**Pipe-to-flange automatic welding machine**

**Who needs it**
- Pipe shops that TIG-weld flanges, pipes and elbows in small batches. Welding them by hand gives uneven seams and ties up a skilled welder.
- Built to order, 60 a year.

**Work**
- 20 to 400 mm across, up to 800 mm long, up to 100 kg, loaded by crane from above.
- DN100 pipe (114 mm) of any length must pass through the work holder.
- Elbows: mass centre up to 150 mm off the seam's axis.
- Seams anywhere along a level 800 mm pipe.
- The seam's axis is set anywhere from level to straight up, once a job, by one person. If by hand, at most 50 N. Upright, seams up to 250 mm above the holder's face.

**Welding**
- Up to 400 A, with high-frequency ignition.
- 150 to 220 mm/min along the seam at every diameter.
- The arc gap is held while the seam rises and falls 10 mm round its circle.
- The torch can oscillate ±10 mm across the seam, 80 times a minute.
- 1.0 mm filler wire from 200 mm spools to EN ISO 544.

**Site**
- At most 2.3 m long, 1.6 m deep and 2.1 m high, with hoses and in every position. At most 900 kg.
- Moved by pallet truck with forks 85 mm high.
- Spatter, grinding dust, and cooling water in the torch lines.
- Controls run on 230 V single phase, 16 A. Welding source, cooler and gas cylinder stand apart and belong to the customer.

**Safety**
- Nothing drops, turns or tilts when power fails.
- Emergency stops at the screen and on a hand-held control, to EN ISO 13850. Electrics to EN 60204-1.

The designer's answer:

**What turns, and what stays still**

Either the torch goes round the pipe or the pipe turns under the torch. A machine torch is about 236 mm from electrode tip to cap, so orbiting a 400 pipe sweeps 400 + 2 × 236 = 872 mm and winds up its water, gas and current lines. I turn the work and keep the torch above it.

A tailstock would help a long pipe but would have to tilt too, so I check whether one end is enough. With the work's middle 592 mm from the tilt axis, 100 kg gives 100 × 9.81 × 0.592 = 581 N m. The chuck, 84 kg with its top jaws and 137 mm out, adds 113. So about 690 N m is the tilt load case, and there is no tailstock. The jaws alone then hold 981 × 0.4 = 392 N m of overhang; that grip must be worked out, and proved with 100 kg. Only the widest work, which sits on steps of the reversed top jaws 46 mm further out, asks 45 more.

An overhead gantry for the torch would block the crane. Instead a column travels on a beam behind the work and reaches forward. Its 1,150 mm of travel lets the raised head pass over the headstock and park to its left, leaving the space above the chuck free.

**A hole through the middle of the drive**

The 114 mm pipe decides the headstock. I take a three-jaw chuck with a 140 bore and make the spindle 140 inside and 170 at its journals, from C45. Two 170 × 230 taper roller bearings stand back to back. Taking their middles 96 mm apart, the front one sees about 981 × 673/96 + 822 × 218/96 = 8.7 kN, little at 4 rpm for a size that catalogues rate at several hundred kN.

No motor can sit on the axis, so a module 3 pair of 20 and 100 teeth brings it to one side. At 20 mm across, 220 mm/min is 3.5 rpm; at 400 across, 150 mm/min is 0.12 rpm. A 150:1 planetary reducer makes 750:1 in all, so 4 rpm is 3,000 rpm at the servo. The worst elbow asks 981 × 0.15 = 147 N m; the drive is rated at 200. I limit its peak to 500, because the reducer then sees 100 of its 110 N m.

Welding current must not cross the bearings, where it would pit the rollers. A copper ring turns with the spindle, and three 160 A brushes on a laminate carrier take the return: 480 A for 400.

**Tilting 690 N m by hand**

A motor for one movement a job earns little. A worm reducer straight on the trunnion would have to carry all 690 N m, and the carriage passes only 37 mm behind the rear stand. So a module 2.5 sector, with 131 teeth to the full circle, meshes with a 13-tooth pinion on top of the stand. The reducer then sees 690/10.08 = 68 N m, about 72 with losses, against 100 allowed. Through 50:1 at 35 to 45% efficiency, a 100 mm crank needs 32 to 41 N, or up to 44 for the widest work. Ninety degrees takes 126 turns, which I accept. The worm is self-locking, and a pin in the sector's slot stops it at both ends.

The trunnions run in spherical plain bearings, so two welded stands need not be in line. The axis is 875 above the floor: the spindle motor's corner swings 368 mm below it and clears the bed by 7.

**Bringing the torch to the seam**

The carriage runs on two supported 25 mm shafts. Profile rails would be stiffer but ask for a straighter seat than a 1,600 mm welded beam gives easily; these shafts are set parallel in their screw holes. A 20-tooth pinion on a module 1.5 rack moves it, rated at 500 N.

The column is 80 × 160 × 6 tube. A head of some 20 kg, taken as hanging 300 mm ahead, bends it by 59 N m. That moves the top 59,000 × 933²/(2 × 210,000 × 8.94 million) = 0.014 mm, so the tube is stiff enough for a 2 mm arc gap. A 20 × 5 ball screw lifts the saddle 600 mm. It would run back under the weight, so its servo has a brake. Bellows and side cheeks keep spatter off screw and rails.

The lift is too heavy to follow a wobbling seam. A small slide at the arm's end does that, ±40 mm, with the arc's voltage as its feedback. A 10 mm rise and fall at 4 rpm asks 5 × 0.42 = 2.1 mm/s; the slide does 6. Its ball screw could let the torch sink by up to 80 mm when power fails, so its stepper has a spring-applied brake. Beside the slide, a stepper with a 30:1 gearhead swings the torch ±30 degrees. The arc is 170 mm from that axis, so ±10 mm is only 3.4 degrees. The saddle, arm and slide are milled 6061 to keep the moving mass down.

**Sixty a year**

Sixty machines don't repay casting patterns. Bed, stands, headstock and column are mostly sawn tube and cut plate in S235, welded. Welding pulls them out of true, so each gets spare metal on its seats, which are faced, bored and tapped afterwards. Gears are hobbed from 42CrMo4. The brush cover has an awkward hood and must insulate, so it is sintered from PA12.

**Keeping water and ignition away from the controls**

The electrical panels slide into the bed from the rear. Torch lead, coolant and argon never enter that space: they start at a box outside the left end, run through the closed beam, and share the cable chain behind a divider. Arc voltage reaches its board through a fused filter, also outside. Both stop buttons act through a two-channel relay on two contactors in series and break the source's start line.

**Putting it together**

Chuck, spindle, front bearing and housing go into the headstock as one cartridge. Gear, back plate, rear bearing and locknut follow from behind. Both stands slide onto the trunnions, and the whole is lowered onto the bed. The column is built apart; the saddle is run to each end to align the screw before its ends are tightened. For service, each chuck screw can be turned to a plugged hole in the headstock's back and undone there. The brushes have 10 mm to wear.

**Check against the brief**

- Work of 20 to 400 mm, 800 mm and 100 kg: room and torque met; the jaws' grip to be tested. The 114 pipe: met, 140 bore. Elbows: torque met, 147 of 200 N m. Room is missed for the largest: turned level, an elbow that reaches more than 369 mm from the axis strikes the deck. The buyer's largest is still to be listed, but a standard DN300 elbow, its mass centre 457 − (457 + 162²/914) × 2/π = 148 mm off, already sweeps √(457² + 162²) = 485 mm. So the stands must grow by at least 485 − 369 = 116 mm and the lift, which has 292 − 250 = 42 mm to spare, by 74.
- Crane loading: met, with the head parked left and its arm 147 mm short of the level chuck.
- Seams along 800 mm: met clear of the jaws. Beam and guides run 50 mm past the bed, which takes the upright torch 5 mm past the free end. If they ended with the bed, it would stop 45 mm short, and on the widest work, which sits 46 mm further out, a lean of 30 degrees would still leave 6 mm. As built, the last 45 + 46 − 50 = 41 mm of the widest work ask a lean of 14 degrees.
- Tilt: range met, 0 to 90 degrees. The crank's 44 N rests on an assumed efficiency of 35% and is to be tested. There is no angle encoder, so a magnetic angle gauge comes with the machine; it sits on the headstock's lid to set angles between the stops.
- Upright seams: met. With the slide at mid-stroke they reach 1,355 above the floor, 292 above the chuck's face.
- Current: torch, brushes and sockets met by rating; brush heating to be tested. Handbooks put a 3.2 mm electrode's limit at 330 to 400 A, so the torch comes with a second set for 4.0 mm, of electrode, collet, gas lens and back cap, to be fitted above 330 A. How the controls stand high-frequency ignition is to be tested.
- Seam speed: met, 251 mm/min at 20 across.
- Arc gap: stroke and speed met; the control loop is to be tested.
- Oscillation: angle and speed met, at most 3.4 × 2π × 80/60 = 28 degrees a second of the drive's 200; smoothness to be tested.
- Wire and spool: met; the hub is 50.2 for the standard's smallest bore.
- Size: met, about 2.1 × 1.4 m, and 1.85 m high with the spool at the top, or 1.92 with the taller lift.
- Mass: met on an estimate of 775 kg; to be weighed.
- Pallet truck: met, 100 mm under the rails.
- Spatter, dust and water: lift, spindle and electrics are covered by bellows, seals and filters; to be tested. The carriage's shafts and rack lie bare, with seals only in the blocks, and need a cover.
- Supply: met, 1,500/230 = 6.5 A, or 11 A at a power factor of 0.6.
- Power failure: to be tested. Worm and three motor brakes hold tilt, spindle, lift and arc slide. The carriage has no brake, but it runs level. The torch's swing has none either: whether its gearhead holds the torch at a lean of 30 degrees must be worked out, and if it doesn't, that stepper needs a brake too.
- Emergency stops and electrical standards: both stops are fitted; conformity is to be tested.

One more weak spot: the rear stand's pad ends 26 mm short of the next cross rail, so the 5 mm apron bridges the gap. With about 3.7 kN on that edge it sees 3,700 × 13/(162 × 5²/6) = 71 MPa, which S235 bears with its yield of 235.

The model below doesn't yet have the taller stands and lift, or the cover for the carriage's shafts and rack. They, and the proof of the grip and of the torch's hold, hold up its release.

design.py (build123d, millimetres) builds the pieces and their assembly, and ends with product, the parts list, where each made piece names the folder of its shop programs. Its other words: bodies: what moves as one, the first standing still; joins: how the copies of a body hold; joints: a tree, each at 0 in the pose drawn; stops: copies that meet at the end of a range; loops: pins that close a linkage; couples: gears, screws, belts and cables; springs: their two ends; cables: drawn only; order: each copy with the way it comes from, and how far; show: about six seconds of the product at work; slings: cloth or cord fast to two bodies; carries: the load of its use; yearly: how many are made in a year; spec: the ratings, loads, sizes and flows of such a product; drives: what moves each axis; tools: tool points with their payload; unit: two parts of one bought reducer or screw. Part 1 of 6:

FILE: design.py
"""Pipe-to-flange TIG welding machine: a tilting chuck on a welded bed, and a torch on a travelling column."""
import math
from collections import namedtuple
from functools import cache

from build123d import *


X, Y, Z = Vector(1, 0, 0), Vector(0, 1, 0), Vector(0, 0, 1)
CUT = Mode.SUBTRACT


def grid(xs, ys, zs):
    """Every point with one of these x, y and z."""
    spread = lambda v: v if isinstance(v, (tuple, list, range)) else (v,)
    return [Vector(x, y, z) for x in spread(xs) for y in spread(ys) for z in spread(zs)]


def pair(half, middle=0):
    return (middle - half, middle + half)


def polar(r, angle, z=0):
    return Vector(r * math.cos(math.radians(angle)), r * math.sin(math.radians(angle)), z)


def circle(d, count, start=0, z=0):
    return [polar(d / 2, start + 360 * k / count, z) for k in range(count)]


def shifted(points, by):
    return [p + by for p in points]


def frame(origin, z_dir, x_dir):
    return Plane(origin, x_dir=x_dir, z_dir=z_dir).location


def spot(place, point):
    """A point of that frame, in the frame around it."""
    return (place * Pos(point)).position


# Metric fasteners: ISO 261 pitch, ISO 273 clearance, ISO 4762 head and key
PITCH = {3: 0.5, 4: 0.7, 5: 0.8, 6: 1, 8: 1.25, 10: 1.5, 12: 1.75, 16: 2, 20: 2.5}
CLEAR = {3: 3.4, 4: 4.5, 5: 5.5, 6: 6.6, 8: 9, 10: 11, 12: 13.5, 16: 17.5}
SINK = {3: 6, 4: 8, 5: 9.5, 6: 11, 8: 14, 10: 17, 12: 20, 16: 25}
CAP_HEAD = {3: 5.5, 4: 7, 5: 8.5, 6: 10, 8: 13, 10: 16, 12: 18, 16: 24}
HEX_KEY = {3: 2.5, 4: 3, 5: 4, 6: 5, 8: 6, 10: 8, 12: 10, 16: 14}
KEY_SECTION = {14: (5, 5, 3), 20: (6, 6, 3.5), 25: (8, 7, 4), 170: (16, 10, 6)}  # DIN 6885 width, height and depth; the hollow spindle takes a small one
WASHER_T, THICK_WASHER_T, LUG_T, LOCK_WASHER_T, LUG_MOUTH = 1.6, 3, 2, 0.7, Vector(28, 0, 5)
WELD_NUT, NUT_HOLE = {3: (7.5, 3, 4.5), 6: (11, 5, 8)}, {3: 4.6, 6: 8.1}  # DIN 929 flats, height and pilot; the hole for the pilot
SLIP, TIGHT = 0.04, 0.02  # off a shaft or housing that slides in, and on a shaft that carries a bearing

# Bed
BED_L, BED_W, BED_H = 1550, 1000, 500
TUBE, TUBE_WALL, TUBE_R = 80, 5, 6
LOW_RAIL_Z, TOP_RAIL_Z = 140, BED_H - TUBE / 2
LEG_X, LEG_Y = (TUBE / 2, BED_L - TUBE / 2), (TUBE / 2, BED_W - TUBE / 2)
LEVELLER_H, FOOT_T, CAP_T = 5, 20, 3
LEG_L = BED_H - LEVELLER_H - FOOT_T - CAP_T
LONG_L, CROSS_L = BED_L - 2 * TUBE, BED_W - 2 * TUBE
BAY_W, BAY_H = (LONG_L - TUBE) / 2, TOP_RAIL_Z - LOW_RAIL_Z - TUBE
BAY_X, BAY_Z = pair((BAY_W + TUBE) / 2, BED_L / 2), (TOP_RAIL_Z + LOW_RAIL_Z) / 2
PANEL_T, PANEL_RECESS = 2, 30
FLOOR_Z, FLOOR_T = LOW_RAIL_Z + TUBE / 2 - TUBE_R, 3
DECK_RAIL_X = range(400, BED_L, 370)  # cross members
DECK_L, DECK_W, DECK_T = 1162, 768, 4
DECK_AT = Vector(965, 416, BED_H)  # it reaches the beam, and is bedded on sealant all round
LEDGE_L, LEDGE_W, LEDGE_T = DECK_RAIL_X.step - TUBE, 50, 8  # seal-welded under the joint of deck and beam
DECK_SCREW_Y = (112, 412, 712)
DECK_SCREWS = shifted(grid(DECK_RAIL_X, DECK_SCREW_Y, BED_H + DECK_T), -DECK_AT)
TREAD_PITCH, TREAD_COUNT = 40, (27, 18)  # coarser than a rolled tread, and embossed
TREAD_L, TREAD_W, TREAD_H = 28, 4, 1.4
TREADS = [(p, 45 if (i + j) % 2 else -45) for i in range(TREAD_COUNT[0]) for j in range(TREAD_COUNT[1])
          for p in [Vector(i - (TREAD_COUNT[0] - 1) / 2, j - (TREAD_COUNT[1] - 1) / 2, 0) * TREAD_PITCH]
          if all((p - s).length > TREAD_L for s in DECK_SCREWS)]
APRON_W, APRON_T = DECK_RAIL_X[0] - 1.5 * TUBE, 5
APRON_AT = Vector(TUBE + APRON_W / 2, BED_W / 2, BED_H - APRON_T)
APRON_HOLE, GROMMET_D, ENTRY_D = Vector(-95, -130, 0), 60, 50
APRON_LINES = {"stand earth": 11, "servo": 8, "encoder": 6, "index": 3, "head earth": 5, "return 1": 11, "return 2": 11, "return 3": 11}
APRON_WAYS = dict(zip(APRON_LINES, [*circle(34, 7), Vector()]))
ENTRY = frame((BED_L / 2, BED_W - TUBE_WALL, BAY_Z), Y, -X)  # the carriage's cables leave through the rear post
ENTRY_LINES = {"travel encoder": 6, "lift encoder": 6, "column box": 6, "earth": 4, "arc stepper": 6, "travel servo": 8, "weave stepper": 6,
               "feeder": 5, "arm box": 6, "lift servo": 8}
ENTRY_WAYS = dict(zip(ENTRY_LINES, [*circle(30, 9), Vector()]))
COVER_W, COVER_H = 675, 288  # rear covers
COVER_SCREWS = grid((-300, 0, 300), pair(132), PANEL_T)
FAN_AT, FAN_SCREWS = Vector(-170, 0, 0), grid(pair(52.5), pair(52.5), 0)
AIR_FILTER_T = 6
COVERS = [frame((x, BED_W, BAY_Z), Y, -X) for x in BAY_X]
INLET = frame((PANEL_RECESS, BED_W / 2, BAY_Z), -X, -Y)  # connector panel in the left end
RETURN_SOCKET = Vector(-10, -50, 0)
JUNCTION_AT, JUNCTION_SIZE, JUNCTION_SCREWS = Vector(110, -30, 0), (170, 90, 45), grid(pair(70), 0, 0)  # outside the panel: no liquid or ignition pulse enters the bed
JUNCTION_OUTLETS, SENSE_TAP = grid((50, 0, -50), 20, JUNCTION_SIZE[2] + 16), Vector(-JUNCTION_SIZE[0] / 2 - 10, 25, 25)
HF_FILTER_AT, HF_FILTER_SIZE, HF_FILTER_SCREWS, HF_OUTLET_D = Vector(-140, 30, 0), (90, 60, 40), grid(pair(34), 0, 0), 14
HF_INPUT = Vector(HF_FILTER_SIZE[0] / 2 + 20, 0, 25)
INLET_SCREWS = shifted(JUNCTION_SCREWS, JUNCTION_AT) + shifted(HF_FILTER_SCREWS, HF_FILTER_AT)
SIGNAL_SOCKETS = grid((220, 280, 340), 50, 0)
MAIN_SWITCH_AT, MAINS_GLAND_AT = Vector(-300, 40, 0), Vector(-300, -60, 0)
EARTH_AT = Vector(140, 860, FLOOR_Z)

# Electrical panels
BOARD_W, BOARD_H, BOARD_T, BOARD_FOOT, BOARD_Y = 600, 224, 4, 42, 700
CONTROLS, DRIVES = [frame((x, BOARD_Y, FLOOR_Z + BOARD_H / 2), Y, -X) for x in BAY_X]
BOARD_SCREWS = grid(pair(285), BOARD_T - BOARD_H / 2, 25)
SERVO_DRIVES, SERVO_DRIVE_EARS = grid((35, -35, -105), 10, 0), grid(0, pair(78), 0)
STEP_DRIVES, SMALL_DRIVE_EARS = grid((-165, -210), 10, 0), grid(0, pair(56), 0)
FEED_DRIVE_AT, FILTER_AT = Vector(-255, 10, 0), Vector(235, 10, 0)
SERVO_DRIVE_SCREWS = [p + e for p in SERVO_DRIVES for e in SERVO_DRIVE_EARS]
SMALL_DRIVE_SCREWS = [p + e for p in [*STEP_DRIVES, FEED_DRIVE_AT, FILTER_AT] for e in SMALL_DRIVE_EARS]
EAR_T = 3
DIN_AT, DIN_L, DIN_SCREWS = Vector(-60, 10, 0), 420, grid((-200, 0, 200), 0, 0)
CONTACTORS_AT, CONTACTOR_RAIL_L, CONTACTOR_RAIL_SCREWS = Vector(135, 10, 0), 110, grid(pair(40), 0, 0)
DIN_PLACES = {**{device: CONTROLS * Pos(DIN_AT + Vector(x, 0, BOARD_T))
                 for device, x in (("breaker", 190), ("supply", 137), ("fuses", 83), ("plc", -7), ("safety", -90), ("terminals", -157))},
              **{f"contactor {k}": DRIVES * Pos(CONTACTORS_AT + Vector(x, 0, BOARD_T)) for k, x in ((1, 25), (2, -25))}}
DIN_SIZES = {"breaker": (36, 84, 74, 2), "supply": (63, 125, 114, 4), "fuses": (37, 90, 70, 6), "plc": (136, 100, 86, 24),  # width, height, depth, terminals a row
             "safety": (22.5, 100, 112, 4), "terminals": (104, 70, 62, 20), "contactor 1": (45, 78, 92, 6), "contactor 2": (45, 78, 92, 6)}
EARTH_BAR_AT, EARTH_BAR_SIDE, EARTH_BAR_SCREWS = Vector(200, -70, 0), 15, grid(pair(64), 0, 0)
EARTH_WAYS = grid(range(-49, 50, 14), 0, EARTH_BAR_SIDE)
PCB_AT, PCB_L, PCB_W, PCB_T, PCB_LIFT = Vector(215, 10, 0), 100, 70, 1.6, 10
PCB_HOLES, PCB_PLUGS = grid(pair(45), pair(30), 0), ((-42, 12), (-42, -12), (42, 0))  # supply, output, arc

# Rear beam and carriage guide
BEAM_L, BEAM_W, BEAM_H, BEAM_WALL, BEAM_R = BED_L + 50, 200, 120, 8, 10  # past the bed, so that the torch reaches the end of 800 mm work
SKIM = 1  # milled off a seating face after welding
BEAM_AT, BEAM_TOP = Vector(0, BED_W - BEAM_W / 2, BED_H + BEAM_H / 2), BED_H + BEAM_H - SKIM
BEAM_OUTLET = Vector(740, BEAM_W / 2, 0)  # the beam is the duct for torch lead, coolant and argon
GUIDE_Y, GUIDE_X0, GUIDE_L = (838, 938), 95, 1505
GUIDE_AXIS, GUIDE_TOP = 33, 60  # SBR25: shaft centre and block top above the base; the rails are set parallel in their screw holes
GUIDE_SCREWS = grid(range(50, GUIDE_L, 200), pair(17.5), 0)
BLOCK_X, BLOCK_SCREWS = (882.5, 1132.5), grid(pair(20), pair(20), 0)
STOP_T, STOP_SCREWS, BUFFER_AT = 8, grid(pair((GUIDE_Y[1] - GUIDE_Y[0]) / 2), 0, 0), Vector(28, 15, 0)
STOPS = [frame((GUIDE_X0, sum(GUIDE_Y) / 2, BEAM_TOP + GUIDE_AXIS), X, Y),
         frame((GUIDE_X0 + GUIDE_L, sum(GUIDE_Y) / 2, BEAM_TOP + GUIDE_AXIS), -X, -Y)]
RACK_MODULE, TRAVEL_TEETH, RACK_TEETH, RACK_SIDE = 1.5, 20, 265, 30
RACK_PITCH = math.pi * RACK_MODULE
RACK_L = RACK_TEETH * RACK_PITCH
TRAVEL_PINION_X = 980
RACK_AT = Vector(TRAVEL_PINION_X - 166.5 * RACK_PITCH, 1000.5, BEAM_TOP)  # left end of the pitch line
RACK_SCREWS = grid(range(48, 1200, 220), -19, 0)
TRAVEL = (-735, 415)
LIMIT_GAP, BUFFER_GAP, BUFFER_H = 10, 5, 15  # at the end of a stroke: the sensor trips 2 further on, 3 before the buffer is met
TRAY_L, TRAY_W, TRAY_T, TRAY_LEGS, TRAY_X = 640, 170, 3, (48, 24), 1210
TRAY_SCREW_X, TRAY_SCREW_Z = (-240, -80, 80, 240), 36
CHAIN_PITCH, CHAIN_H, CHAIN_W, CHAIN_PLATE, CHAIN_PIN, CHAIN_EYE = 62.5, 50, 95, 10, 16, 16.3
CHAIN_LINKS, CHAIN_BEND, CHAIN_SEAT = 15, 47, 27  # degrees a link at most; the end links' soles below their pins
CHAIN_FOOT, CHAIN_HEAD = Vector(990, 1112, 476), Vector(1202, 1112, 691)
CHAIN_SCREWS = grid(-CHAIN_PITCH / 2, pair(22), -CHAIN_SEAT)
CHAIN_DIVIDER = 12  # torch lead and hoses lie behind it, encoder and sensor cables at the far side
CHAIN_LANES = {"torch lead": (30, 2), "coolant": (19, -3), "argon": (19, 7), "travel servo": (5, -3), "lift servo": (5, 7), "arc stepper": (-4, -3),  # across, up
               "weave stepper": (-4, 7), "feeder": (-12, -3), "earth": (-12, 7), "column box": (-24, -3), "arm box": (-24, 7),
               "travel encoder": (-32, -3), "lift encoder": (-32, 7)}
TRAY_AT = Vector(TRAY_X, BED_W + TRAY_W / 2, CHAIN_FOOT.Z - CHAIN_SEAT - TRAY_T)


def chain_headings(travel):
    """The slope of each link: flat in the tray, round the bend, then straight to the carriage."""
    lying, turn = 6.0, 160.0
    for _ in range(200):
        slopes = [min(max(CHAIN_BEND * (k - lying), 0), turn) for k in range(CHAIN_LINKS)]
        reach = sum((polar(CHAIN_PITCH, a) for a in slopes), Vector())
        lying += (CHAIN_HEAD.X + travel - CHAIN_FOOT.X - reach.X) / (4 * CHAIN_PITCH)
        turn -= (CHAIN_HEAD.Z - CHAIN_FOOT.Z - reach.Y) / 20
    return slopes


CHAIN_SLOPES = chain_headings(0)
CHAIN = [frame(CHAIN_FOOT, -Y, X) * Pos(sum((polar(CHAIN_PITCH, a) for a in CHAIN_SLOPES[:k]), Vector())) * Rot(0, 0, slope)
         for k, slope in enumerate([*CHAIN_SLOPES, 180])]

# Stands: origin under the foot, +y toward the headstock
PIVOT = Vector(190, 395, 875)
TILT = 7
STAND_W, STAND_D, STAND_WALL, STAND_R, STAND_Y = 180, 120, 8, 12, (95, 715)
DRIVE_STAND_D, DRIVE_STAND_WALL, DRIVE_STAND_R, DRIVE_STAND_Y = 60, 5, 10, 729  # slim, so that the tilt gear runs clear of the open jaws
STAND_FOOT_L, STAND_FOOT_W, STAND_FOOT_T, PAD_T = 284, 162, 15 - SKIM, 15 - SKIM
STAND_H, STAND_CAP_T = 442, 10
STAND_Z = BED_H + PAD_T
STANDS = [Pos(PIVOT.X, y, STAND_Z) * Rot(0, 0, turn) for y, turn in zip(STAND_Y, (0, 180))]
DRIVE_STAND = STANDS[1] * Pos(0, STAND_Y[1] - DRIVE_STAND_Y)
STAND_BOLTS = grid(pair(118), pair(60), 0)
TRUNNION_Z, SLEEVE_D = PIVOT.Z - STAND_Z, 90
SLEEVE_HOLE = SLEEVE_D + 0.2
TRUNNION_D, BALL_D, BALL_W, RACE_D, RACE_W = 40, 53, 28, 62, 22  # ISO 12240-1 GE40: spherical, so the two stands need not be in line
RACE_FIT, RACE_SEAT = RACE_D - TIGHT, (BALL_W + RACE_W) / 2
STAND_BORES = [stand * frame((0, depth / 2, TRUNNION_Z), Y, X) for stand, depth in ((STANDS[0], STAND_D), (DRIVE_STAND, DRIVE_STAND_D))]
SLEEVE = [(RACE_FIT, 0, 1), (SLEEVE_D, 0, 2), (SLEEVE_D, -DRIVE_STAND_D, 2), (56, -DRIVE_STAND_D), (56, -RACE_SEAT), (RACE_FIT, -RACE_SEAT)]
GUSSET_L, GUSSET_H, GUSSET_T = 46, 105, 10
STAND_COVER_SCREWS, GUARD_SCREWS = grid(pair(66), pair(52), 0), grid(pair(66), (-120, 25), 0)
STAND_FACE = frame((0, -STAND_D / 2, TRUNNION_Z), -Y, X)
GUARD_W, GUARD_H, GUARD_LIP, GUARD_AT, THIN_T = 276, 400, 14, Vector(58, 0, 0), 1.5
GUARD_FACE = frame((0, -DRIVE_STAND_D / 2 - THIN_T, TRUNNION_Z), Y, -X)  # the lips point away from the carriage, which passes 35 behind
GUARD_NOTCH, GUARD_NOTCH_R = ((-GUARD_W, 78), (66, GUARD_H)), 3  # round the tilt reducer
TILT_STOP_R, TILT_STOP_ANGLE, STOP_TRACK_DEPTH, STOP_PIN_D, STOP_PIN_OUT = 80, 40, 10, 25, 12
STOP_PIN_HOLE = STOP_PIN_D + 0.2
TILT_STOP = polar(TILT_STOP_R, TILT_STOP_ANGLE)
TILT_STOP_AT = Vector(-TILT_STOP.X, DRIVE_STAND_D / 2, TRUNNION_Z + TILT_STOP.Y)
BOND_AT = frame((-STAND_W / 2, 0, 220), -X, -Z)

# Headstock: origin where the axes cross, z along the spindle, x to the rear, y up
HEAD = Pos(PIVOT) * Rot(0, -TILT, 0) * Plane.YZ.location
HEAD_W, HEAD_H, SIDE_T, FACE_T, BACK_T, HEAD_FLOOR_T = 440, 482, 20, 25, 15, 12
HEAD_FRONT, HEAD_BACK = 50, -62
HEAD_INNER_W, BACK_IN = HEAD_W - 2 * SIDE_T, HEAD_BACK + BACK_T
SIDE_X = (HEAD_W - SIDE_T) / 2
BACK_SCREW_Y, BACK_DOWEL_Y = (-215, -150, 60, 215), 170
HEAD_CLAMP_AT, HEAD_BOND_AT = frame((75, -205, HEAD_BACK), -Z, X), frame((-60, -205, HEAD_BACK), -Z, -Y)
LID_SCREW_Z, LID_LIP = pair(30), 26
LID = frame((0, HEAD_H / 2 + PANEL_T, (HEAD_FRONT + HEAD_BACK) / 2), -Y, X)
LID_D = HEAD_FRONT - HEAD_BACK + 4 * PANEL_T
TRUNNION_FLANGE, TRUNNION_PILOT, TRUNNION_SHOULDER, STAND_GAP = 94, 40, 45, 3
TRUNNION_FLANGE_T = [round(abs(bore.position.Y - PIVOT.Y)) - HEAD_W / 2 - STAND_GAP for bore in STAND_BORES]  # front, rear
TRUNNION_SCREWS, TRUNNION_SINK = circle(72, 4, 45), 10.5
TRUNNIONS = [frame((side * HEAD_W / 2, 0, 0), X * side, Z) for side in (-1, 1)]
TRUNNION_SHAPES = [[(0, -12), (TRUNNION_PILOT - SLIP, -12, 1), (TRUNNION_PILOT - SLIP, 0), (TRUNNION_FLANGE - SLIP, 0, 0.5), (TRUNNION_FLANGE - SLIP, t, 1),
                    (TRUNNION_SHOULDER, t), (TRUNNION_SHOULDER, t + STAND_GAP), (TRUNNION_D + TIGHT, t + STAND_GAP),
                    (TRUNNION_D + TIGHT, t + STAND_GAP + BALL_W + 1, 1), (0, t + STAND_GAP + BALL_W + 1)] for t in TRUNNION_FLANGE_T]
MODULE, BACKLASH = 3, 0.15
TILT_MODULE, SECTOR_TEETH, TILT_TEETH, TILT_SHIFT, SECTOR_T = 2.5, 131, 13, 0.4, 24  # 690 N m of work and chuck ask 72 of the reducer
SECTOR_TIP = TILT_MODULE * (SECTOR_TEETH + 2 - 2 * TILT_SHIFT)
SECTOR = frame((HEAD_W / 2 + TRUNNION_FLANGE_T[1], 0, 0), -X, Z)  # sector and pinion begin 277 from the spindle; jaws that hold 400 sweep 252
SECTOR_BLOCK = (60, 30, TRUNNION_FLANGE_T[1] - SECTOR_T)
SECTOR_BLOCKS, SECTOR_BLOCK_HOLES, SECTOR_SINK = grid(8, pair(115), 0), grid(pair(18), 0, 0), 16
SECTOR_SCREWS = [p + hole for p in SECTOR_BLOCKS for hole in SECTOR_BLOCK_HOLES]

# Spindle, in the headstock's frame
PASSAGE, JOURNAL, BEARING_D, BEARING_W, SEAL_D, SEAL_W = 140, 170, 230, 38, 200, 15  # ISO 355 32934, DIN 3760
CUP_SEAT, CONE_SEAT, GEAR_BORE = BEARING_D - 0.06, JOURNAL + 2 * TIGHT, JOURNAL + 0.1  # P7, n6, and a slip fit
FRONT_BEARING_Z, REAR_BEARING_Z = -4, HEAD_BACK  # their inner faces
NOSE_Z, NUT_Z = FRONT_BEARING_Z + BEARING_W, REAR_BEARING_Z - BEARING_W
SPINDLE_FRONT, SPINDLE_REAR, NUT_THREAD, NUT_PITCH = 56, -127, 165, 2
HOUSING_D, HOUSING_FLANGE, HOUSING_FLANGE_T, SHOULDER_D = 260, 310, 13, 218  # both housings are g6 in H7 seats
FLANGE_Z = HEAD_FRONT - HOUSING_FLANGE_T
FRONT_HOUSING_SCREWS = circle(285, 8, 22.5)
REAR_HOUSING_D, REAR_PILOT, REAR_END = 270, 234, NUT_Z - SEAL_W - 1
REAR_HOUSING_SCREWS = circle(250, 6, 15)
NOSE_SCREWS, RING_SCREWS, RING_SINK = circle(JOURNAL, 8, 0), circle(152, 8, 22.5), 8
GEAR_TEETH, PINION_TEETH, GEAR_Z, GEAR_HUB = 100, 20, (-43, -13), 196
DRIVE_ANGLE = -30
DRIVE_AT = polar(MODULE * (GEAR_TEETH + PINION_TEETH) / 2, DRIVE_ANGLE)
SPINDLE = HEAD * Rot(0, 0, DRIVE_ANGLE)
REDUCER_PLATE_T, REDUCER_PLATE_SCREWS = 10, grid((-5, 19), pair(55), 0)
REDUCER_PLATE_AT = Pos(DRIVE_AT) * Rot(0, 0, DRIVE_ANGLE)
SPINDLE_DRIVE = HEAD * Pos(DRIVE_AT + Z * (HEAD_BACK - REDUCER_PLATE_T))
REDUCER_PLATE = SPINDLE_DRIVE * Rot(0, 0, DRIVE_ANGLE)
SPINDLE_PINION = SPINDLE_DRIVE * Rot(0, 0, DRIVE_ANGLE + 180 + 180 / PINION_TEETH)
SPINDLE_KEY = (JOURNAL, -33, 45)  # shaft, middle, length
NUT_SET_Z, SPANNER_HOLES = -121, circle(183, 2, 30)
INDEX_AT = polar(91, 10)  # a steel screw head, flush in the copper
RING_END, RING_LAND = SPINDLE_REAR - 25, 161
RING_FACE, NUT_END = pair(1, SPINDLE_REAR)  # the ring seats on the spindle alone, and leaves the locknut 2 to set the preload in
SPINDLE_SHAPE = [(PASSAGE, SPINDLE_FRONT, 1), (SEAL_D - SLIP, SPINDLE_FRONT, 1), (SEAL_D - SLIP, NOSE_Z, 1), (CONE_SEAT, NOSE_Z),
                 (CONE_SEAT, NUT_Z + 3, 1), (NUT_THREAD, NUT_Z + 3), (NUT_THREAD, SPINDLE_REAR, 1.5), (PASSAGE, SPINDLE_REAR, 1)]
FRONT_HOUSING = [(CUP_SEAT, HEAD_FRONT, 1), (HOUSING_FLANGE, HEAD_FRONT, 0.5), (HOUSING_FLANGE, FLANGE_Z, 0.5), (HOUSING_D - SLIP, FLANGE_Z),
                 (HOUSING_D - SLIP, FRONT_BEARING_Z - 6, 1), (SHOULDER_D, FRONT_BEARING_Z - 6, 0.5), (SHOULDER_D, FRONT_BEARING_Z), (CUP_SEAT, FRONT_BEARING_Z)]
REAR_HOUSING = [(CUP_SEAT, REAR_END, 1), (REAR_HOUSING_D, REAR_END, 1), (REAR_HOUSING_D, HEAD_BACK, 0.5), (REAR_PILOT - SLIP, HEAD_BACK),
                (REAR_PILOT - SLIP, HEAD_BACK + 10, 1), (SHOULDER_D, HEAD_BACK + 10, 0.5), (SHOULDER_D, REAR_BEARING_Z), (CUP_SEAT, REAR_BEARING_Z)]
LOCKNUT = [(NUT_THREAD, NUT_Z, 1), (SEAL_D - SLIP, NUT_Z, 1), (SEAL_D - SLIP, NUT_END, 0.5), (NUT_THREAD, NUT_END, 1)]
RETURN_RING = [(PASSAGE, SPINDLE_REAR, 0.5), (RING_LAND, SPINDLE_REAR), (RING_LAND, RING_FACE), (SEAL_D, RING_FACE, 0.5), (SEAL_D, RING_END, 1), (PASSAGE, RING_END, 0.5)]
GEAR_TIP = MODULE * (GEAR_TEETH + 2)
GEAR_REAR = REAR_BEARING_Z + 0.5  # short of the rear cone, so that the locknut sets the preload
GEAR_BLANK = [(GEAR_BORE, FRONT_BEARING_Z, 1), (GEAR_HUB, FRONT_BEARING_Z, 0.5), (GEAR_HUB, GEAR_Z[1]), (GEAR_TIP, GEAR_Z[1]),
              (GEAR_TIP, GEAR_Z[0]), (GEAR_HUB, GEAR_Z[0]), (GEAR_HUB, GEAR_REAR, 0.5), (GEAR_BORE, GEAR_REAR, 1)]
PINION_TIP, PINION_Z, PINION_SEAT = MODULE * (PINION_TEETH + 2), (27, 61), 41
PINION_BLANK = [(20, 4, 0.5), (36, 4, 0.5), (36, PINION_Z[0]), (PINION_TIP, PINION_Z[0]), (PINION_TIP, PINION_Z[1]),
                (32, PINION_Z[1], 0.5), (32, PINION_SEAT), (20, PINION_SEAT)]
PINION_PASSAGE, HUB_PASSAGE, PILOT_DEPTH = 70, 40, 3
END_WASHER_D, END_WASHER_T, SHAFT_THREAD_L = 30, 5, 14

# Current return
CARRIER_T, CARRIER_D, CARRIER_BORE = 12, REAR_HOUSING_D, 208
CARRIER_Z = REAR_END - CARRIER_T
CARRIER_SCREWS = [polar(125, a) for a in range(-30, 180, 66)]
BRUSH_ANGLES = (205, 245, 285)
BRUSHES = [HEAD * Rot(0, 0, a) * Pos(0, 0, CARRIER_Z) * Rot(180, 0, 0) for a in BRUSH_ANGLES]
BRUSH_W, BRUSH_T, BRUSH_END, BRUSH_SEAT = 40, 20, 134, 126
HOLDER_X, HOLDER_W, HOLDER_H, HOLDER_END = (104, 162), 66, 25, 148
BRUSH_POCKET = (BRUSH_W + 0.2, BRUSH_T + 0.2, 6.5)  # width, depth, corner
HOLDER_SCREWS = grid((113, 143), pair(26.5), 0)
HOLDER_STUD = Vector(155, 0, HOLDER_H)
SHUNTS, BRUSH_WEAR = grid(130, pair(14), BRUSH_T), 10
SHUNT_SLOTS, SHUNT_SLOT = shifted(SHUNTS, Vector(-BRUSH_WEAR / 2, 0, -BRUSH_T)), (BRUSH_WEAR + 7, 7)
SENSOR_SCREWS = grid((19, 30), 0, 0)  # behind the face of an 18 mm block sensor
SENSOR_SIDE, SENSOR_NUT = 18, (5, 8, 2.7)  # ISO 4035: thread, flats, height
RING_COVER_D, RING_COVER_WALL, RING_COVER_Z, RING_COVER_EAR = 216, 3, RING_END - 6, 4
RING_COVER_SCREWS = [polar(118, a) for a in range(3, 180, 66)]
HOOD_R, HOOD_ANGLES, HOOD_Z, LEAD_SLOT = (92, 199), (184, 225, 265, 306), RING_END - 26, (11.5, 37)
INDEX_SENSOR, INDEX_BOSS_Z = Rot(0, 0, DRIVE_ANGLE) * frame(INDEX_AT + Z * (RING_END - 1.5), -Z, X), RING_COVER_Z - 7
BRUSH_SPRING = dict(wire=1, outer=14, active_coils=8, free_length=64, fitted_length=HOLDER_END - BRUSH_SEAT)  # 21 N on a new brush, 16 on a worn one

# Chuck, K11-380A with two-piece jaws
CHUCK_D, CHUCK_T, CHUCK_RECESS, CHUCK_SPIGOT, CHUCK_CIRCLE = 380, 112, 325, 4, 350
BACKPLATE_Z, BACKPLATE_T = 52, 24
CHUCK_Z, CHUCK_ANGLE, PAYLOAD, WORK_L = BACKPLATE_Z + BACKPLATE_T, 66, 100, 800
CHUCK = HEAD * Pos(0, 0, CHUCK_Z) * Rot(0, 0, CHUCK_ANGLE)
CHUCK_SCREWS, JACK_HOLES = circle(CHUCK_CIRCLE, 6, 30), circle(CHUCK_CIRCLE, 3, 0)
SERVICE_AT, SERVICE_D = Y * CHUCK_CIRCLE / 2, 27  # each chuck screw is turned to here, undone through the back and lifted out under the lid
SERVICE_THREAD, SERVICE_PITCH, SERVICE_PLUG_L, SERVICE_COLLAR, SERVICE_COLLAR_T = 20, 1.5, 14, 25, 4  # DIN 908 screw plug
JAW_STROKE, JAW_TENON = (-60, 64), 19  # 20 across on the jaws' noses, 400 on the reversed top jaws
JAW_ANGLES, KEY_Z, SCROLL_LEAD, SCROLL_RATIO = (0, 120, 240), 34, 12, 8
CHUCK_KEYS = [CHUCK * Rot(0, 0, a + 60) * frame((CHUCK_D / 2, 0, KEY_Z), X, Y) for a in JAW_ANGLES]
TOP_JAWS = [Pos(330, 455, BED_H) * Rot(0, 0, 90), Pos(315, 204, BED_H), Pos(272, 305, BED_H) * Rot(0, 0, -70)]

# Bought drives: the mounting face is z = 0 and the shaft points to +z
Motor = namedtuple("Motor", "side length flange pilot circle screw shaft shaft_l")
SERVO_60, SERVO_60_BRAKE = Motor(60, 115, 7, 50, 70, 5, 14, 30), Motor(60, 148, 7, 50, 70, 5, 14, 30)
SERVO_80 = Motor(80, 134, 8, 70, 90, 6, 14, 30)
STEPPER_57, STEPPER_42 = Motor(57, 91, 5, 38.1, 47.14 * math.sqrt(2), 4, 12, 143), Motor(42, 48, 34, 22, 31 * math.sqrt(2), 3, 5, 20)
Gearhead = namedtuple("Gearhead", "d length pilot circle screw shaft shaft_l ratio motor")
GEARHEAD_80 = Gearhead(80, 128, 60, 70, 6, 20, 40, 150, SERVO_60_BRAKE)
GEARHEAD_60 = Gearhead(60, 90, 40, 52, 5, 14, 35, 20, SERVO_60)
GEARHEAD_40 = Gearhead(40, 62, 26, 34, 4, 10, 26, 30, STEPPER_42)
Worm = namedtuple("Worm", "centres half foot width bore hub_l ratio")
WORM_50, WORM_30 = Worm(50, 60, 84, 56, 25, 92, 50), Worm(30, 40, 57, 58, 14, 63, 10)
PINION_KEY, TRAVEL_KEY = (20, 23, 28), (14, 23, 20)

# Tilt drive, on the rear stand
TILT_CENTRES = TILT_MODULE * (SECTOR_TEETH + TILT_TEETH) / 2
TILT_MESH = math.degrees(math.asin((STAND_H + WORM_50.foot - TRUNNION_Z) / TILT_CENTRES))
TILT_OUT = polar(TILT_CENTRES, TILT_MESH)
TILT_SETBACK = 15  # behind the stand's middle; the column passes 25 behind the shaft's end
TILT_DRIVE = frame((PIVOT.X + TILT_OUT.X, DRIVE_STAND_Y + TILT_SETBACK, PIVOT.Z + TILT_OUT.Y), -Y, X)
TILT_PINION = TILT_DRIVE * Rot(0, 0, TILT_MESH + 180 + (180 + (TILT_MESH - TILT) * SECTOR_TEETH) / TILT_TEETH)
TILT_FEET = grid(pair(40), -WORM_50.foot, pair(35))
TILT_FOOT_T, SHELF_OVERHANG = 8, 40
TILT_KEY, TILT_TEETH_Z, TILT_TIP = (25, 0, 56), (47, 72), TILT_MODULE * (TILT_TEETH + 2 + 2 * TILT_SHIFT)
TILT_SHAFT_END = 1 - WORM_50.hub_l / 2
TILT_SHAFT = [(0, TILT_SHAFT_END), (25 - SLIP, TILT_SHAFT_END, 1), (25 - SLIP, WORM_50.hub_l / 2), (28, WORM_50.hub_l / 2),
              (28, TILT_TEETH_Z[0]), (TILT_TIP, TILT_TEETH_Z[0]), (TILT_TIP, TILT_TEETH_Z[1]), (0, TILT_TEETH_Z[1])]
CRANK = TILT_DRIVE * frame((-78, -WORM_50.centres, 0), -X, Y)  # x is up
CRANK_D, CRANK_L, CRANK_STUB, CRANK_BORE, CRANK_NECK, CRANK_FLAT, CRANK_SET = 28, 200, 24, 30, 4, 6, 12
CRANK_R = 100
STEADY_AT, STEADY_SIZE, STEADY_SCREWS = Vector(68, -TILT_SETBACK, 0), (20, 64, 56), grid(0, pair(23), 0)
STEADY_BORE, CRANK_H = CRANK_D + 0.4, WORM_50.foot - WORM_50.centres
CRANK_SHAFT = [(0, CRANK_BORE), (14, CRANK_BORE), (14, 0, 0.5), (CRANK_D, 0, 1), (CRANK_D, CRANK_L, 1), (14 - SLIP, CRANK_L),
               (14 - SLIP, CRANK_L + CRANK_STUB, 1), (0, CRANK_L + CRANK_STUB)]

# Screen and pendant
ARM_ROOT = frame((211, STAND_Y[0] - STAND_D / 2, 604), -Y, X)
ARM_FLANGE_T, ARM_FLANGE_SCREWS = 6, grid(pair(21), pair(26), 0)
SCREEN_TUBE, SCREEN_TUBE_WALL, SCREEN_BEND, SCREEN_REACH, SCREEN_RISE = 32, 3, 50, 146, 164
COLLAR_D, COLLAR_H, COLLAR_BORE, COLLAR_SOCKET, COLLAR_SET = 60, 42, SCREEN_TUBE + 0.5, 25, 12
SCREEN_TURN, SCREEN_LEAN = 12, 15
COLLAR = Pos(spot(ARM_ROOT, (0, SCREEN_RISE - COLLAR_SOCKET, ARM_FLANGE_T + SCREEN_REACH))) * Rot(0, 0, SCREEN_TURN)
COLLAR_TOP = Pos(0, 0, COLLAR_H) * Rot(-SCREEN_LEAN, 0, 0)
COLLAR_SCREWS, DOUBLER_T = grid(pair(23), 0, 0), 5
SCREEN_W, SCREEN_H, SCREEN_D = 246, 178, 70
SCREEN = COLLAR * COLLAR_TOP * frame((0, -SCREEN_D / 2, SCREEN_H / 2), Y, -X)  # z runs into the box
SCREEN_CUTOUT, SCREEN_STUDS, SCREEN_BACK_LIP = (192, 138), grid(pair(103), pair(60), 0), 14
SCREEN_BACK_SCREW_X, SCREEN_BACK_SCREW_Z = pair(90), SCREEN_D - 9
SCREEN_STOP_AT, SCREEN_GLAND_AT = Vector(SCREEN_W / 2, 34, 50), Vector(SCREEN_W / 2, -4, 50)
PENDANT = Pos(208, 78, STAND_Z + STAND_H)
PENDANT_L, PENDANT_W, PENDANT_H = 212, 72, 40

# Carriage and column: origin on the lift screw's axis, on top of the column's foot
CARRIAGE_T, COLUMN_FOOT_T = 15, 12
COLUMN_AT = Vector(898, 900, BEAM_TOP + GUIDE_TOP + CARRIAGE_T + COLUMN_FOOT_T)
COLUMN = Pos(COLUMN_AT)
CARRIAGE_AT = COLUMN_AT - Z * (CARRIAGE_T + COLUMN_FOOT_T)
CARRIAGE = Pos(CARRIAGE_AT)
CARRIAGE_X, CARRIAGE_Y = (-48, 267), (-104, 160)
CARRIAGE_SCREWS = [p + s - CARRIAGE_AT for p in grid(BLOCK_X, GUIDE_Y, CARRIAGE_AT.Z + CARRIAGE_T) for s in BLOCK_SCREWS]
TRAVEL_AT = Vector(TRAVEL_PINION_X - COLUMN_AT.X, RACK_AT.Y + RACK_MODULE * TRAVEL_TEETH / 2 - COLUMN_AT.Y, 0)
TRAVEL_DRIVE = CARRIAGE * frame(TRAVEL_AT, -Z, -Y)
DRIVE_PLATE_T, DRIVE_PLATE_SCREWS = 10, grid(pair(46), (-15, 28), 0)
TRAVEL_TIP, TRAVEL_TEETH_Z, TRAVEL_SET_Z = RACK_MODULE * (TRAVEL_TEETH + 2), (28, 48), 19
TRAVEL_BLANK = [(14, 11, 0.5), (26, 11, 0.5), (26, TRAVEL_TEETH_Z[0]), (TRAVEL_TIP, TRAVEL_TEETH_Z[0]),
                (TRAVEL_TIP, TRAVEL_TEETH_Z[1]), (14, TRAVEL_TEETH_Z[1], 0.5)]
SENSOR_OUT = BUFFER_H + BUFFER_GAP - LIMIT_GAP
TRAVEL_SENSORS = [frame((x, sum(GUIDE_Y) / 2 - COLUMN_AT.Y, 0), -Z, way) for x, way in ((CARRIAGE_X[0] - SENSOR_OUT, X), (CARRIAGE_X[1] + SENSOR_OUT, -X))]
CARRIAGE_BOND_AT = frame((175, 110, CARRIAGE_T), Z, Y)
CHAIN_BRACKET_T, CHAIN_BRACKET_SCREWS = 8, grid((205, 250), 140, 0)
CHAIN_DROP = CARRIAGE_AT.Z - CHAIN_HEAD.Z + CHAIN_SEAT
COLUMN_X, COLUMN_W, COLUMN_D, COLUMN_WALL, COLUMN_R = 80, 80, 160, 6, 8
COLUMN_H, COLUMN_CAP_T, TOP_T = 933, 10, 12
COLUMN_FACE = COLUMN_X - COLUMN_W / 2
COLUMN_BOLTS = [Vector(47, -93), Vector(113, -93), Vector(136, 66), Vector(-14, 50)]
CHEEK_W, CHEEK_T, CHEEK_X = 45, 4, -4
SEAM_Z, SEAM_W, STITCH_Z, STITCH_L = (17, 887), 1.5, range(144, 700, 182), 40  # the seam shows between its stitch welds
STRIP_W, STRIP_T = 25, 10
LIFT_RAIL_Y, LIFT_RAIL_Z, LIFT_RAIL_L = pair(52), 15, 900
LIFT_RAIL_SCREWS = grid(range(30, LIFT_RAIL_L, 60), 0, 0)  # HGR20
LIFT_RAILS = [COLUMN * frame((COLUMN_FACE - STRIP_T, y, LIFT_RAIL_Z), -X, Z) for y in LIFT_RAIL_Y]
LIFT_BLOCK_Z, LIFT_BLOCK_H, LIFT_BLOCK_SCREWS = pair(46), 30, grid(pair(18), pair(16), 0)
TOP_SCREWS, SETTING_PLAY = grid(pair(20, COLUMN_X), pair(55), 0), 3  # both ends of the screw shift on their bolts, to set it parallel to the rails
SUPPORT_D, SUPPORT_FLANGE, SUPPORT_L, SUPPORT_SCREWS = 40, 15, 32, circle(50, 4, 45)  # FK15
SUPPORT_Z, TAIL_BEARING_D, TAIL_BEARING_W, TAIL_JOURNAL = COLUMN_H - SUPPORT_FLANGE, 32, 9, 15.01  # 6002, m5
TAIL_HOUSING_T, TAIL_SCREWS = 12, grid(-8, pair(28), 0)
TAIL_Z = pair(TAIL_BEARING_W / 2, TAIL_HOUSING_T / 2)
CIRCLIP, CIRCLIP_Z, TAIL_END = (14.3, 19, 1), TAIL_Z[0] - 1.1, TAIL_Z[0] - 4  # DIN 471 15 x 1: groove, outside, thickness
STOOL_W, STOOL_L, STOOL_H, STOOL_SCREWS = 80, 152, 35, grid(pair(26), pair(67), 0)
LIFT_REDUCER_SCREWS, LIFT_REDUCER_PILOT = circle(65, 4, 45), 55  # NMRV030
LIFT_DRIVE_Z = COLUMN_H + TOP_T + STOOL_H + WORM_30.width / 2
LIFT_DRIVE = COLUMN * Pos(0, 0, LIFT_DRIVE_Z)
LIFT_MOTOR_AT = frame((72, -WORM_30.centres, 0), -X, Z)
LIFT_MOTOR = LIFT_DRIVE * LIFT_MOTOR_AT
FOOT_POCKET, OIL_PLUG_L = 5, 8
OIL_PLUG = frame((13, -WORM_30.foot, 3), -Y, X)
LIFT_KEY, LIFT_LEAD = (14, LIFT_DRIVE_Z, 40), 5
LIFT, SADDLE_Z = (-60, 540), 235
SADDLE = COLUMN * Pos(0, 0, SADDLE_Z)
SADDLE_T, SADDLE_W, SADDLE_H, BOSS_H, BOSS_R = 44, 150, 170, 44, 28
CHANNEL_W, CHANNEL_DEPTH, POCKET_R = 52, 30, 11
CHEEK_RELIEF_W, CHEEK_RELIEF_DEPTH = 1.5, 7  # the saddle's rear edges run between the welded cheeks
SADDLE_SCREWS = [Vector(-SADDLE_T, y + s.Y, z + s.X) for y in LIFT_RAIL_Y for z in LIFT_BLOCK_Z for s in LIFT_BLOCK_SCREWS]
LIFT_NUT_D, LIFT_NUT_FLANGE, LIFT_NUT_SCREWS = 36, 10, circle(47, 4, 45)  # SFU2005
STRIKER_W, STRIKER_T, STRIKER_Y, STRIKER_Z = 20, 8, 18, (-LIFT_NUT_FLANGE, BOSS_H)  # one faces the sensors, the other the buffers
STRIKERS, STRIKER_SCREWS = [Pos(BOSS_R, y, -SADDLE_H / 2) for y in pair(STRIKER_Y)], grid(0, 0, (21, 35))
STRIKER_ENDS = [(SADDLE_Z - SADDLE_H / 2 + end + z, side) for end, z, side in zip(LIFT, STRIKER_Z, (-1, 1))]
LIFT_SENSORS = [frame((COLUMN_FACE, STRIKER_Y, z + side * LIMIT_GAP), -X, Z * side) for z, side in STRIKER_ENDS]
LIFT_STOP_SIDE, LIFT_STOP_L = 18, 25
LIFT_STOPS = [frame((COLUMN_FACE - LIFT_STOP_SIDE / 2, -STRIKER_Y, z + side * (BUFFER_GAP + BUFFER_H)), Z * -side, X) for z, side in STRIKER_ENDS]
LIFT_SENSOR_HOLES, COLUMN_PORT = [spot(sensor, X * 56) for sensor in LIFT_SENSORS], Vector(COLUMN_X - 18, COLUMN_D / 2, 385)
COLUMN_HOLE_D, BELLOWS_FOLDS, PLEAT = 13, 36, 11
VALVE_AT = frame((COLUMN_X + COLUMN_W / 2, 0, 410), X, Y)
VALVE_SPACER_T, VALVE_SCREWS = 25, grid(pair(11), 0, 0)
COLUMN_HUB_AT = frame((COLUMN_X, COLUMN_D / 2, 300), Y, Z)
HUB_SCREWS, HUB_PORTS = grid(pair(61), 0, 0), grid(range(-45, 46, 18), 0, 26)
COLUMN_CLAMP_AT = frame((COLUMN_X, COLUMN_D / 2, 500), Y, -X)
LEAD_POSTS, LEAD_STANDOFF = [frame((COLUMN_X, COLUMN_D / 2, z), Y, -X) for z in (560, 720)], 80  # they hold the torch lead off the cables
CLAMP_SCREWS, CLAMP_T, SHEATH_D = grid(pair(26), 0, 0), 2, 22

# Arm: origin on the saddle's face
ARM_Z = 48
ARM = SADDLE * Pos(-SADDLE_T, 0, ARM_Z)
ARM_T, ARM_H, ARM_Y = 30, 60, (-310, 75)
ARM_SCREWS = grid(0, LIFT_RAIL_Y, pair(15))
GROOVE_DEPTH, GROOVE_END = 5, -140
BAR_T, BAR_H, BAR_L, BAR_Y, CROSS = 20, 40, 160, -340, 25  # cross setting
BAR = ARM * Pos(GROOVE_DEPTH - ARM_T - BAR_T / 2, BAR_Y, 0)
BAR_SCREWS, KNOB_Y, GROOVE_W = grid(0, 0, pair(11)), -250, BAR_H + 0.1
FEEDER_Y, FEEDER_PLATE_T, FEEDER_PLATE_SCREWS = -230, 10, grid(-13, pair(38), 0)
FEEDER_PLATE = ARM * Pos(0, FEEDER_Y, ARM_H / 2)
FEEDER_X, FEEDER_RISE, FEEDER_SCREWS = -102, 28, grid(36, pair(36), 0)
FEEDER = FEEDER_PLATE * Pos(FEEDER_X, 0, FEEDER_PLATE_T + FEEDER_RISE)
FEED_ROLL_D, PRESSURE_ROLL_D = 30, 22
PRESSURE_ROLL_Z = (FEED_ROLL_D + PRESSURE_ROLL_D) / 2
ARM_HUB_AT = frame((-ARM_T / 2, -10, ARM_H / 2), Z, Y)
POST_Y, POST_W, POST_T, POST_SCREWS, SPOOL_RISE = -100, 40, 8, grid(0, 0, pair(15)), 220
POST_Z, POST_CLAMPS = (-ARM_H / 2, SPOOL_RISE + POST_W / 2), [frame((0, 0, z), X, Z) for z in (160, 70)]  # for the torch lead and the motor cables
SPOOL_POST = ARM * Pos(-ARM_T, POST_Y)
SPOOL = ARM * frame((-ARM_T - POST_T, POST_Y, SPOOL_RISE), -X, Y)
SPOOL_D, SPOOL_W, SPOOL_BORE, SPOOL_BARREL, SPOOL_Z = 200, 55, 50.5, 105, 38  # EN ISO 544 S200, with its smallest bore
HUB_SEAT, DRIVE_PIN_AT = SPOOL_BORE - 0.3, Vector(44.5, 0, 0)  # the standard's driving hole, 10 across
BRAKE_Z, BRAKE_T, HUB_FLOOR, HUB_END, HUB_THREAD, HUB_PITCH = 28, 2, 74, 118, 48, 2
HUB_NUT_Z = SPOOL_Z + SPOOL_W
BRAKE_SPRING = dict(wire=1.8, outer=21, active_coils=4, free_length=32, fitted_length=22)
BRAKE_SPRING_Z = HUB_FLOOR + 3
BRAKE_NUT_Z = BRAKE_SPRING_Z + BRAKE_SPRING["fitted_length"]
AXLE_STEP = 88
SPOOL_AXLE = [(0, 0), (34, 0, 0.5), (34, BRAKE_Z, 0.5), (15.9, BRAKE_Z), (15.9, AXLE_STEP, 1), (10, AXLE_STEP), (10, HUB_END, 1), (0, HUB_END)]
SPOOL_HUB = [(16, BRAKE_Z + BRAKE_T, 0.5), (SPOOL_BARREL, BRAKE_Z + BRAKE_T, 1), (SPOOL_BARREL, SPOOL_Z), (HUB_SEAT, SPOOL_Z), (HUB_SEAT, HUB_NUT_Z - 5, 0.6),
             (HUB_THREAD, HUB_NUT_Z - 5), (HUB_THREAD, HUB_END, 1.5), (32, HUB_END, 0.5), (32, HUB_FLOOR), (16, HUB_FLOOR)]
HUB_NUT = [(HUB_THREAD, HUB_NUT_Z, 1), (74, HUB_NUT_Z, 1), (74, HUB_NUT_Z + 10), (58, HUB_END), (HUB_THREAD, HUB_END, 1)]

# Arc length slide: origin on its screw, in the middle of the stroke
SLIDE_OFFSET = Vector(6, -46, 20)
SLIDE = BAR * Pos(SLIDE_OFFSET)
SLIDE_W, SLIDE_Y, SLIDE_Z, SLIDE_ROOM, SLIDE_BASE = 57, (-28, 46), (-80, 75), (-72, 65), 36
ARC, ARC_LEAD = 40, 4
SLIDER = SLIDE * Pos(0, 0, ARC)  # parked at the top; it welds about the middle
ARC_RAIL = frame((0, SLIDE_BASE, 0), -Y, Z)
ARC_RAIL_SCREWS, ARC_BLOCK_H, ARC_BLOCK_SCREWS = grid(range(-60, 61, 40), 0, 0), 14, grid(pair(7.5), pair(14), 0)  # MGW12
SLIDER_W, SLIDER_D, SLIDER_H, NECK_W, NECK_Y = 50, 44, 36, 16, -72  # the neck keeps the slide behind a tilted 400 pipe
NECK_SCREWS = grid(0, NECK_Y, pair(10))
ARC_NUT_D, ARC_NUT_FLANGE, ARC_NUT_SCREWS = 22, 8, grid(0, pair(16), 0)  # SFU1204
ARC_MOTOR = SLIDE * frame((0, 0, SLIDE_Z[1]), -Z, -X)
ARC_BLOCK_L, ARC_STEEL_L, ARC_BLOCK_LIFT, ARC_SENSOR_GAP = 46, 31.2, 3.4, 0.8
ARC_SENSORS = [frame((-17, SLIDE_BASE - ARC_BLOCK_LIFT + ARC_SENSOR_GAP, z), Y, X) for z in pair(ARC + ARC_STEEL_L / 2)]  # the block's steel body passes over them
ARC_STOP_AT, ARC_STOP_D, ARC_STOP_L = Vector(20, 0, SLIDE_ROOM[0] + ARC + 1), 5, 55  # a pin that meets the end walls 1 past the stroke
SLIDE_COVER_T, SLIDE_COVER_LIP, SLIDE_COVER_SCREWS = 1, 20, grid(32.5, pair(45), 0)
SLIDE_COVERS = [frame((side * (SLIDE_W / 2 + SLIDE_COVER_T), (sum(SLIDE_Y) - SLIDE_COVER_T) / 2, sum(SLIDE_Z) / 2), X * -side, Y) for side in (-1, 1)]

# Weave and torch: origin where the weave axis meets the electrode
WEAVE_OFFSET = Vector(-53, -119, -24)
TORCH = SLIDER * Pos(WEAVE_OFFSET)
WEAVE, WEAVE_PLATE_T, WEAVE_SEAT = 30, 8, 2.5
CUP_LIP, STICK_OUT = -154, 14  # far enough for the root of a fillet, with the torch leaned 30
TIP = STICK_OUT - CUP_LIP
WEAVE_FACE = NECK_Y - WEAVE_OFFSET.Y
WEAVE_DRIVE = TORCH * frame((0, WEAVE_FACE, 0), -Y, X)
WEAVE_PLATE_SCREWS = [Vector(-WEAVE_OFFSET.X, p.Z - WEAVE_OFFSET.Z, WEAVE_PLATE_T) for p in NECK_SCREWS]
WEAVE_SENSOR_AT, WEAVE_SENSOR_PROUD = Vector(-24, -13, 0), 0.5  # it senses the aluminium holder at 0.4 of its range

TORCH_D, TORCH_SEAT, CLAMP_W, CLAMP_H, CLAMP_GAP, CLAMP_CAP = 24, 30, 54, 30, 1, 20
CLAMP_BACK = WEAVE_FACE - WEAVE_PLATE_T - 1
TORCH_SCREWS, WEAVE_FLAT = grid(pair(21), 0, 0), 4
SHAFT_CLAMP, SHAFT_CLAMP_AT, SHAFT_CLAMP_SCREWS = (36, 16, 10), Vector(0, 30, WEAVE_FLAT), grid(pair(11), 0, 0)  # a bar drawn down on the shaft's flat
HOLDER_STEP = SHAFT_CLAMP_AT - Vector(0, SHAFT_CLAMP[1] / 2 + 1, 0.5)
SLEEVE_SLIT, TORCH_GRIP = 4, TORCH_D - 0.15
TORCH_SLEEVE = [(TORCH_GRIP, 18, 0.5), (35, 18, 0.5), (35, CLAMP_H / 2), (TORCH_SEAT, CLAMP_H / 2), (TORCH_SEAT, -18, 0.5), (TORCH_GRIP, -18, 0.5)]

# Wire guide: origin in the pool, x outward. It swivels round the torch, and is clamped in line with the seam, ahead of the pool, to weld.
ARC_GAP, GUIDE_TURN, GUIDE_AHEAD, GUIDE_ANGLE = 2, -45, -90, 65  # the wire comes in 65 from the electrode and passes 10 under the cup
GUIDE = TORCH * Pos(0, 0, -TIP - ARC_GAP) * Rot(0, 0, GUIDE_TURN)
WIRE_LINE = Rot(0, GUIDE_ANGLE, 0)
GUIDE_D, GUIDE_WALL, GUIDE_BEND, GUIDE_RISE = 8, 2, 50, 105
GUIDE_MOUTH, GUIDE_KNEE = spot(WIRE_LINE, Z * 35), spot(WIRE_LINE, Z * 84)
GUIDE_END, GUIDE_TIP_L, GUIDE_TIP_M, GUIDE_TIP_THREAD = Vector(GUIDE_KNEE.X, 0, GUIDE_RISE), 19, 5, 6
GUIDE_TIP = Pos(GUIDE_MOUTH) * WIRE_LINE
TORCH_STEP = -84
GUIDE_COLLAR = Pos(0, 0, TIP + ARC_GAP + TORCH_STEP)
GUIDE_PLATE_T, GUIDE_PLATE_W, GUIDE_COLLAR_D, GUIDE_BORE, GUIDE_SLIT = 10, 18, 34, TORCH_D + 0.05, 4
GUIDE_PLATE_X, GUIDE_PINCH = (-27, GUIDE_END.X + 12), Vector(-21.5, -GUIDE_PLATE_W / 2, GUIDE_PLATE_T / 2)


# Features, each added to the part being built

def block(xs, ys, zs, r=0, mode=Mode.ADD, on=Plane.XY):
    """A box between these spans; r rounds its upright edges."""
    with BuildSketch(on.offset(zs[0])) as outline:
        with Locations((sum(xs) / 2, sum(ys) / 2)):
            if r:
                RectangleRounded(xs[1] - xs[0], ys[1] - ys[0], r)
            else:
                Rectangle(xs[1] - xs[0], ys[1] - ys[0])
    extrude(outline.sketch, zs[1] - zs[0], dir=on.z_dir, mode=mode)


def prism(corners, zs, r=0, mode=Mode.ADD, on=Plane.XY):
    with BuildSketch(on.offset(zs[0])) as outline:
        with BuildLine():
            Polyline(*corners, close=True)
        make_face()
        if r:
            fillet(outline.vertices(), r)
    extrude(outline.sketch, zs[1] - zs[0], dir=on.z_dir, mode=mode)


def rounds(points, way, d, length, mode=Mode.ADD):
    with Locations(*[Plane(p, z_dir=way).location for p in points]):
        Cylinder(d / 2, length, align=(Align.CENTER, Align.CENTER, Align.MIN), mode=mode)


def disc(d, zs, mode=Mode.ADD):
    rounds([Z * zs[0]], Z, d, zs[1] - zs[0], mode)


def hexagon(across, zs, mode=Mode.ADD):
    prism([tuple(p)[:2] for p in circle(across / math.cos(math.pi / 6), 6)], zs, mode=mode)


def slots(points, length, width, zs, angle=0, mode=CUT, on=Plane.XY):
    with BuildSketch(on.offset(zs[0])) as outline:
        with Locations(*points):
            SlotOverall(length, width, rotation=angle)
    extrude(outline.sketch, zs[1] - zs[0], dir=on.z_dir, mode=mode)


def drilled(points, way, d, depth):
    rounds(points, way, d, depth, CUT)


def cones(points, way, d0, d1, depth):
    with Locations(*[Plane(p, z_dir=way).location for p in points]):
        Cone(d0 / 2, d1 / 2, depth, align=(Align.CENTER, Align.CENTER, Align.MIN), mode=CUT)


def tapped(points, way, m, depth):
    """Blind threads; the core hole runs three pitches deeper."""
    drilled(points, way, m, depth)
    drilled(points, way, m - PITCH[m], depth + 3 * PITCH[m])


def counterbored(points, way, m, depth, sink=None):
    drilled(points, way, CLEAR[m], depth)
    drilled(points, way, SINK[m], sink or m + 0.5)


def countersunk(points, way, m, depth):
    drilled(points, way, CLEAR[m], depth)
    cones(points, way, 2.24 * m, m, 0.62 * m)  # ISO 10642


def seat(at, way, d, depth):
    """A fitting bore with a lead-in."""
    drilled([at], way, d, depth)
    cones([at], way, d + 1, d - 1, 1)
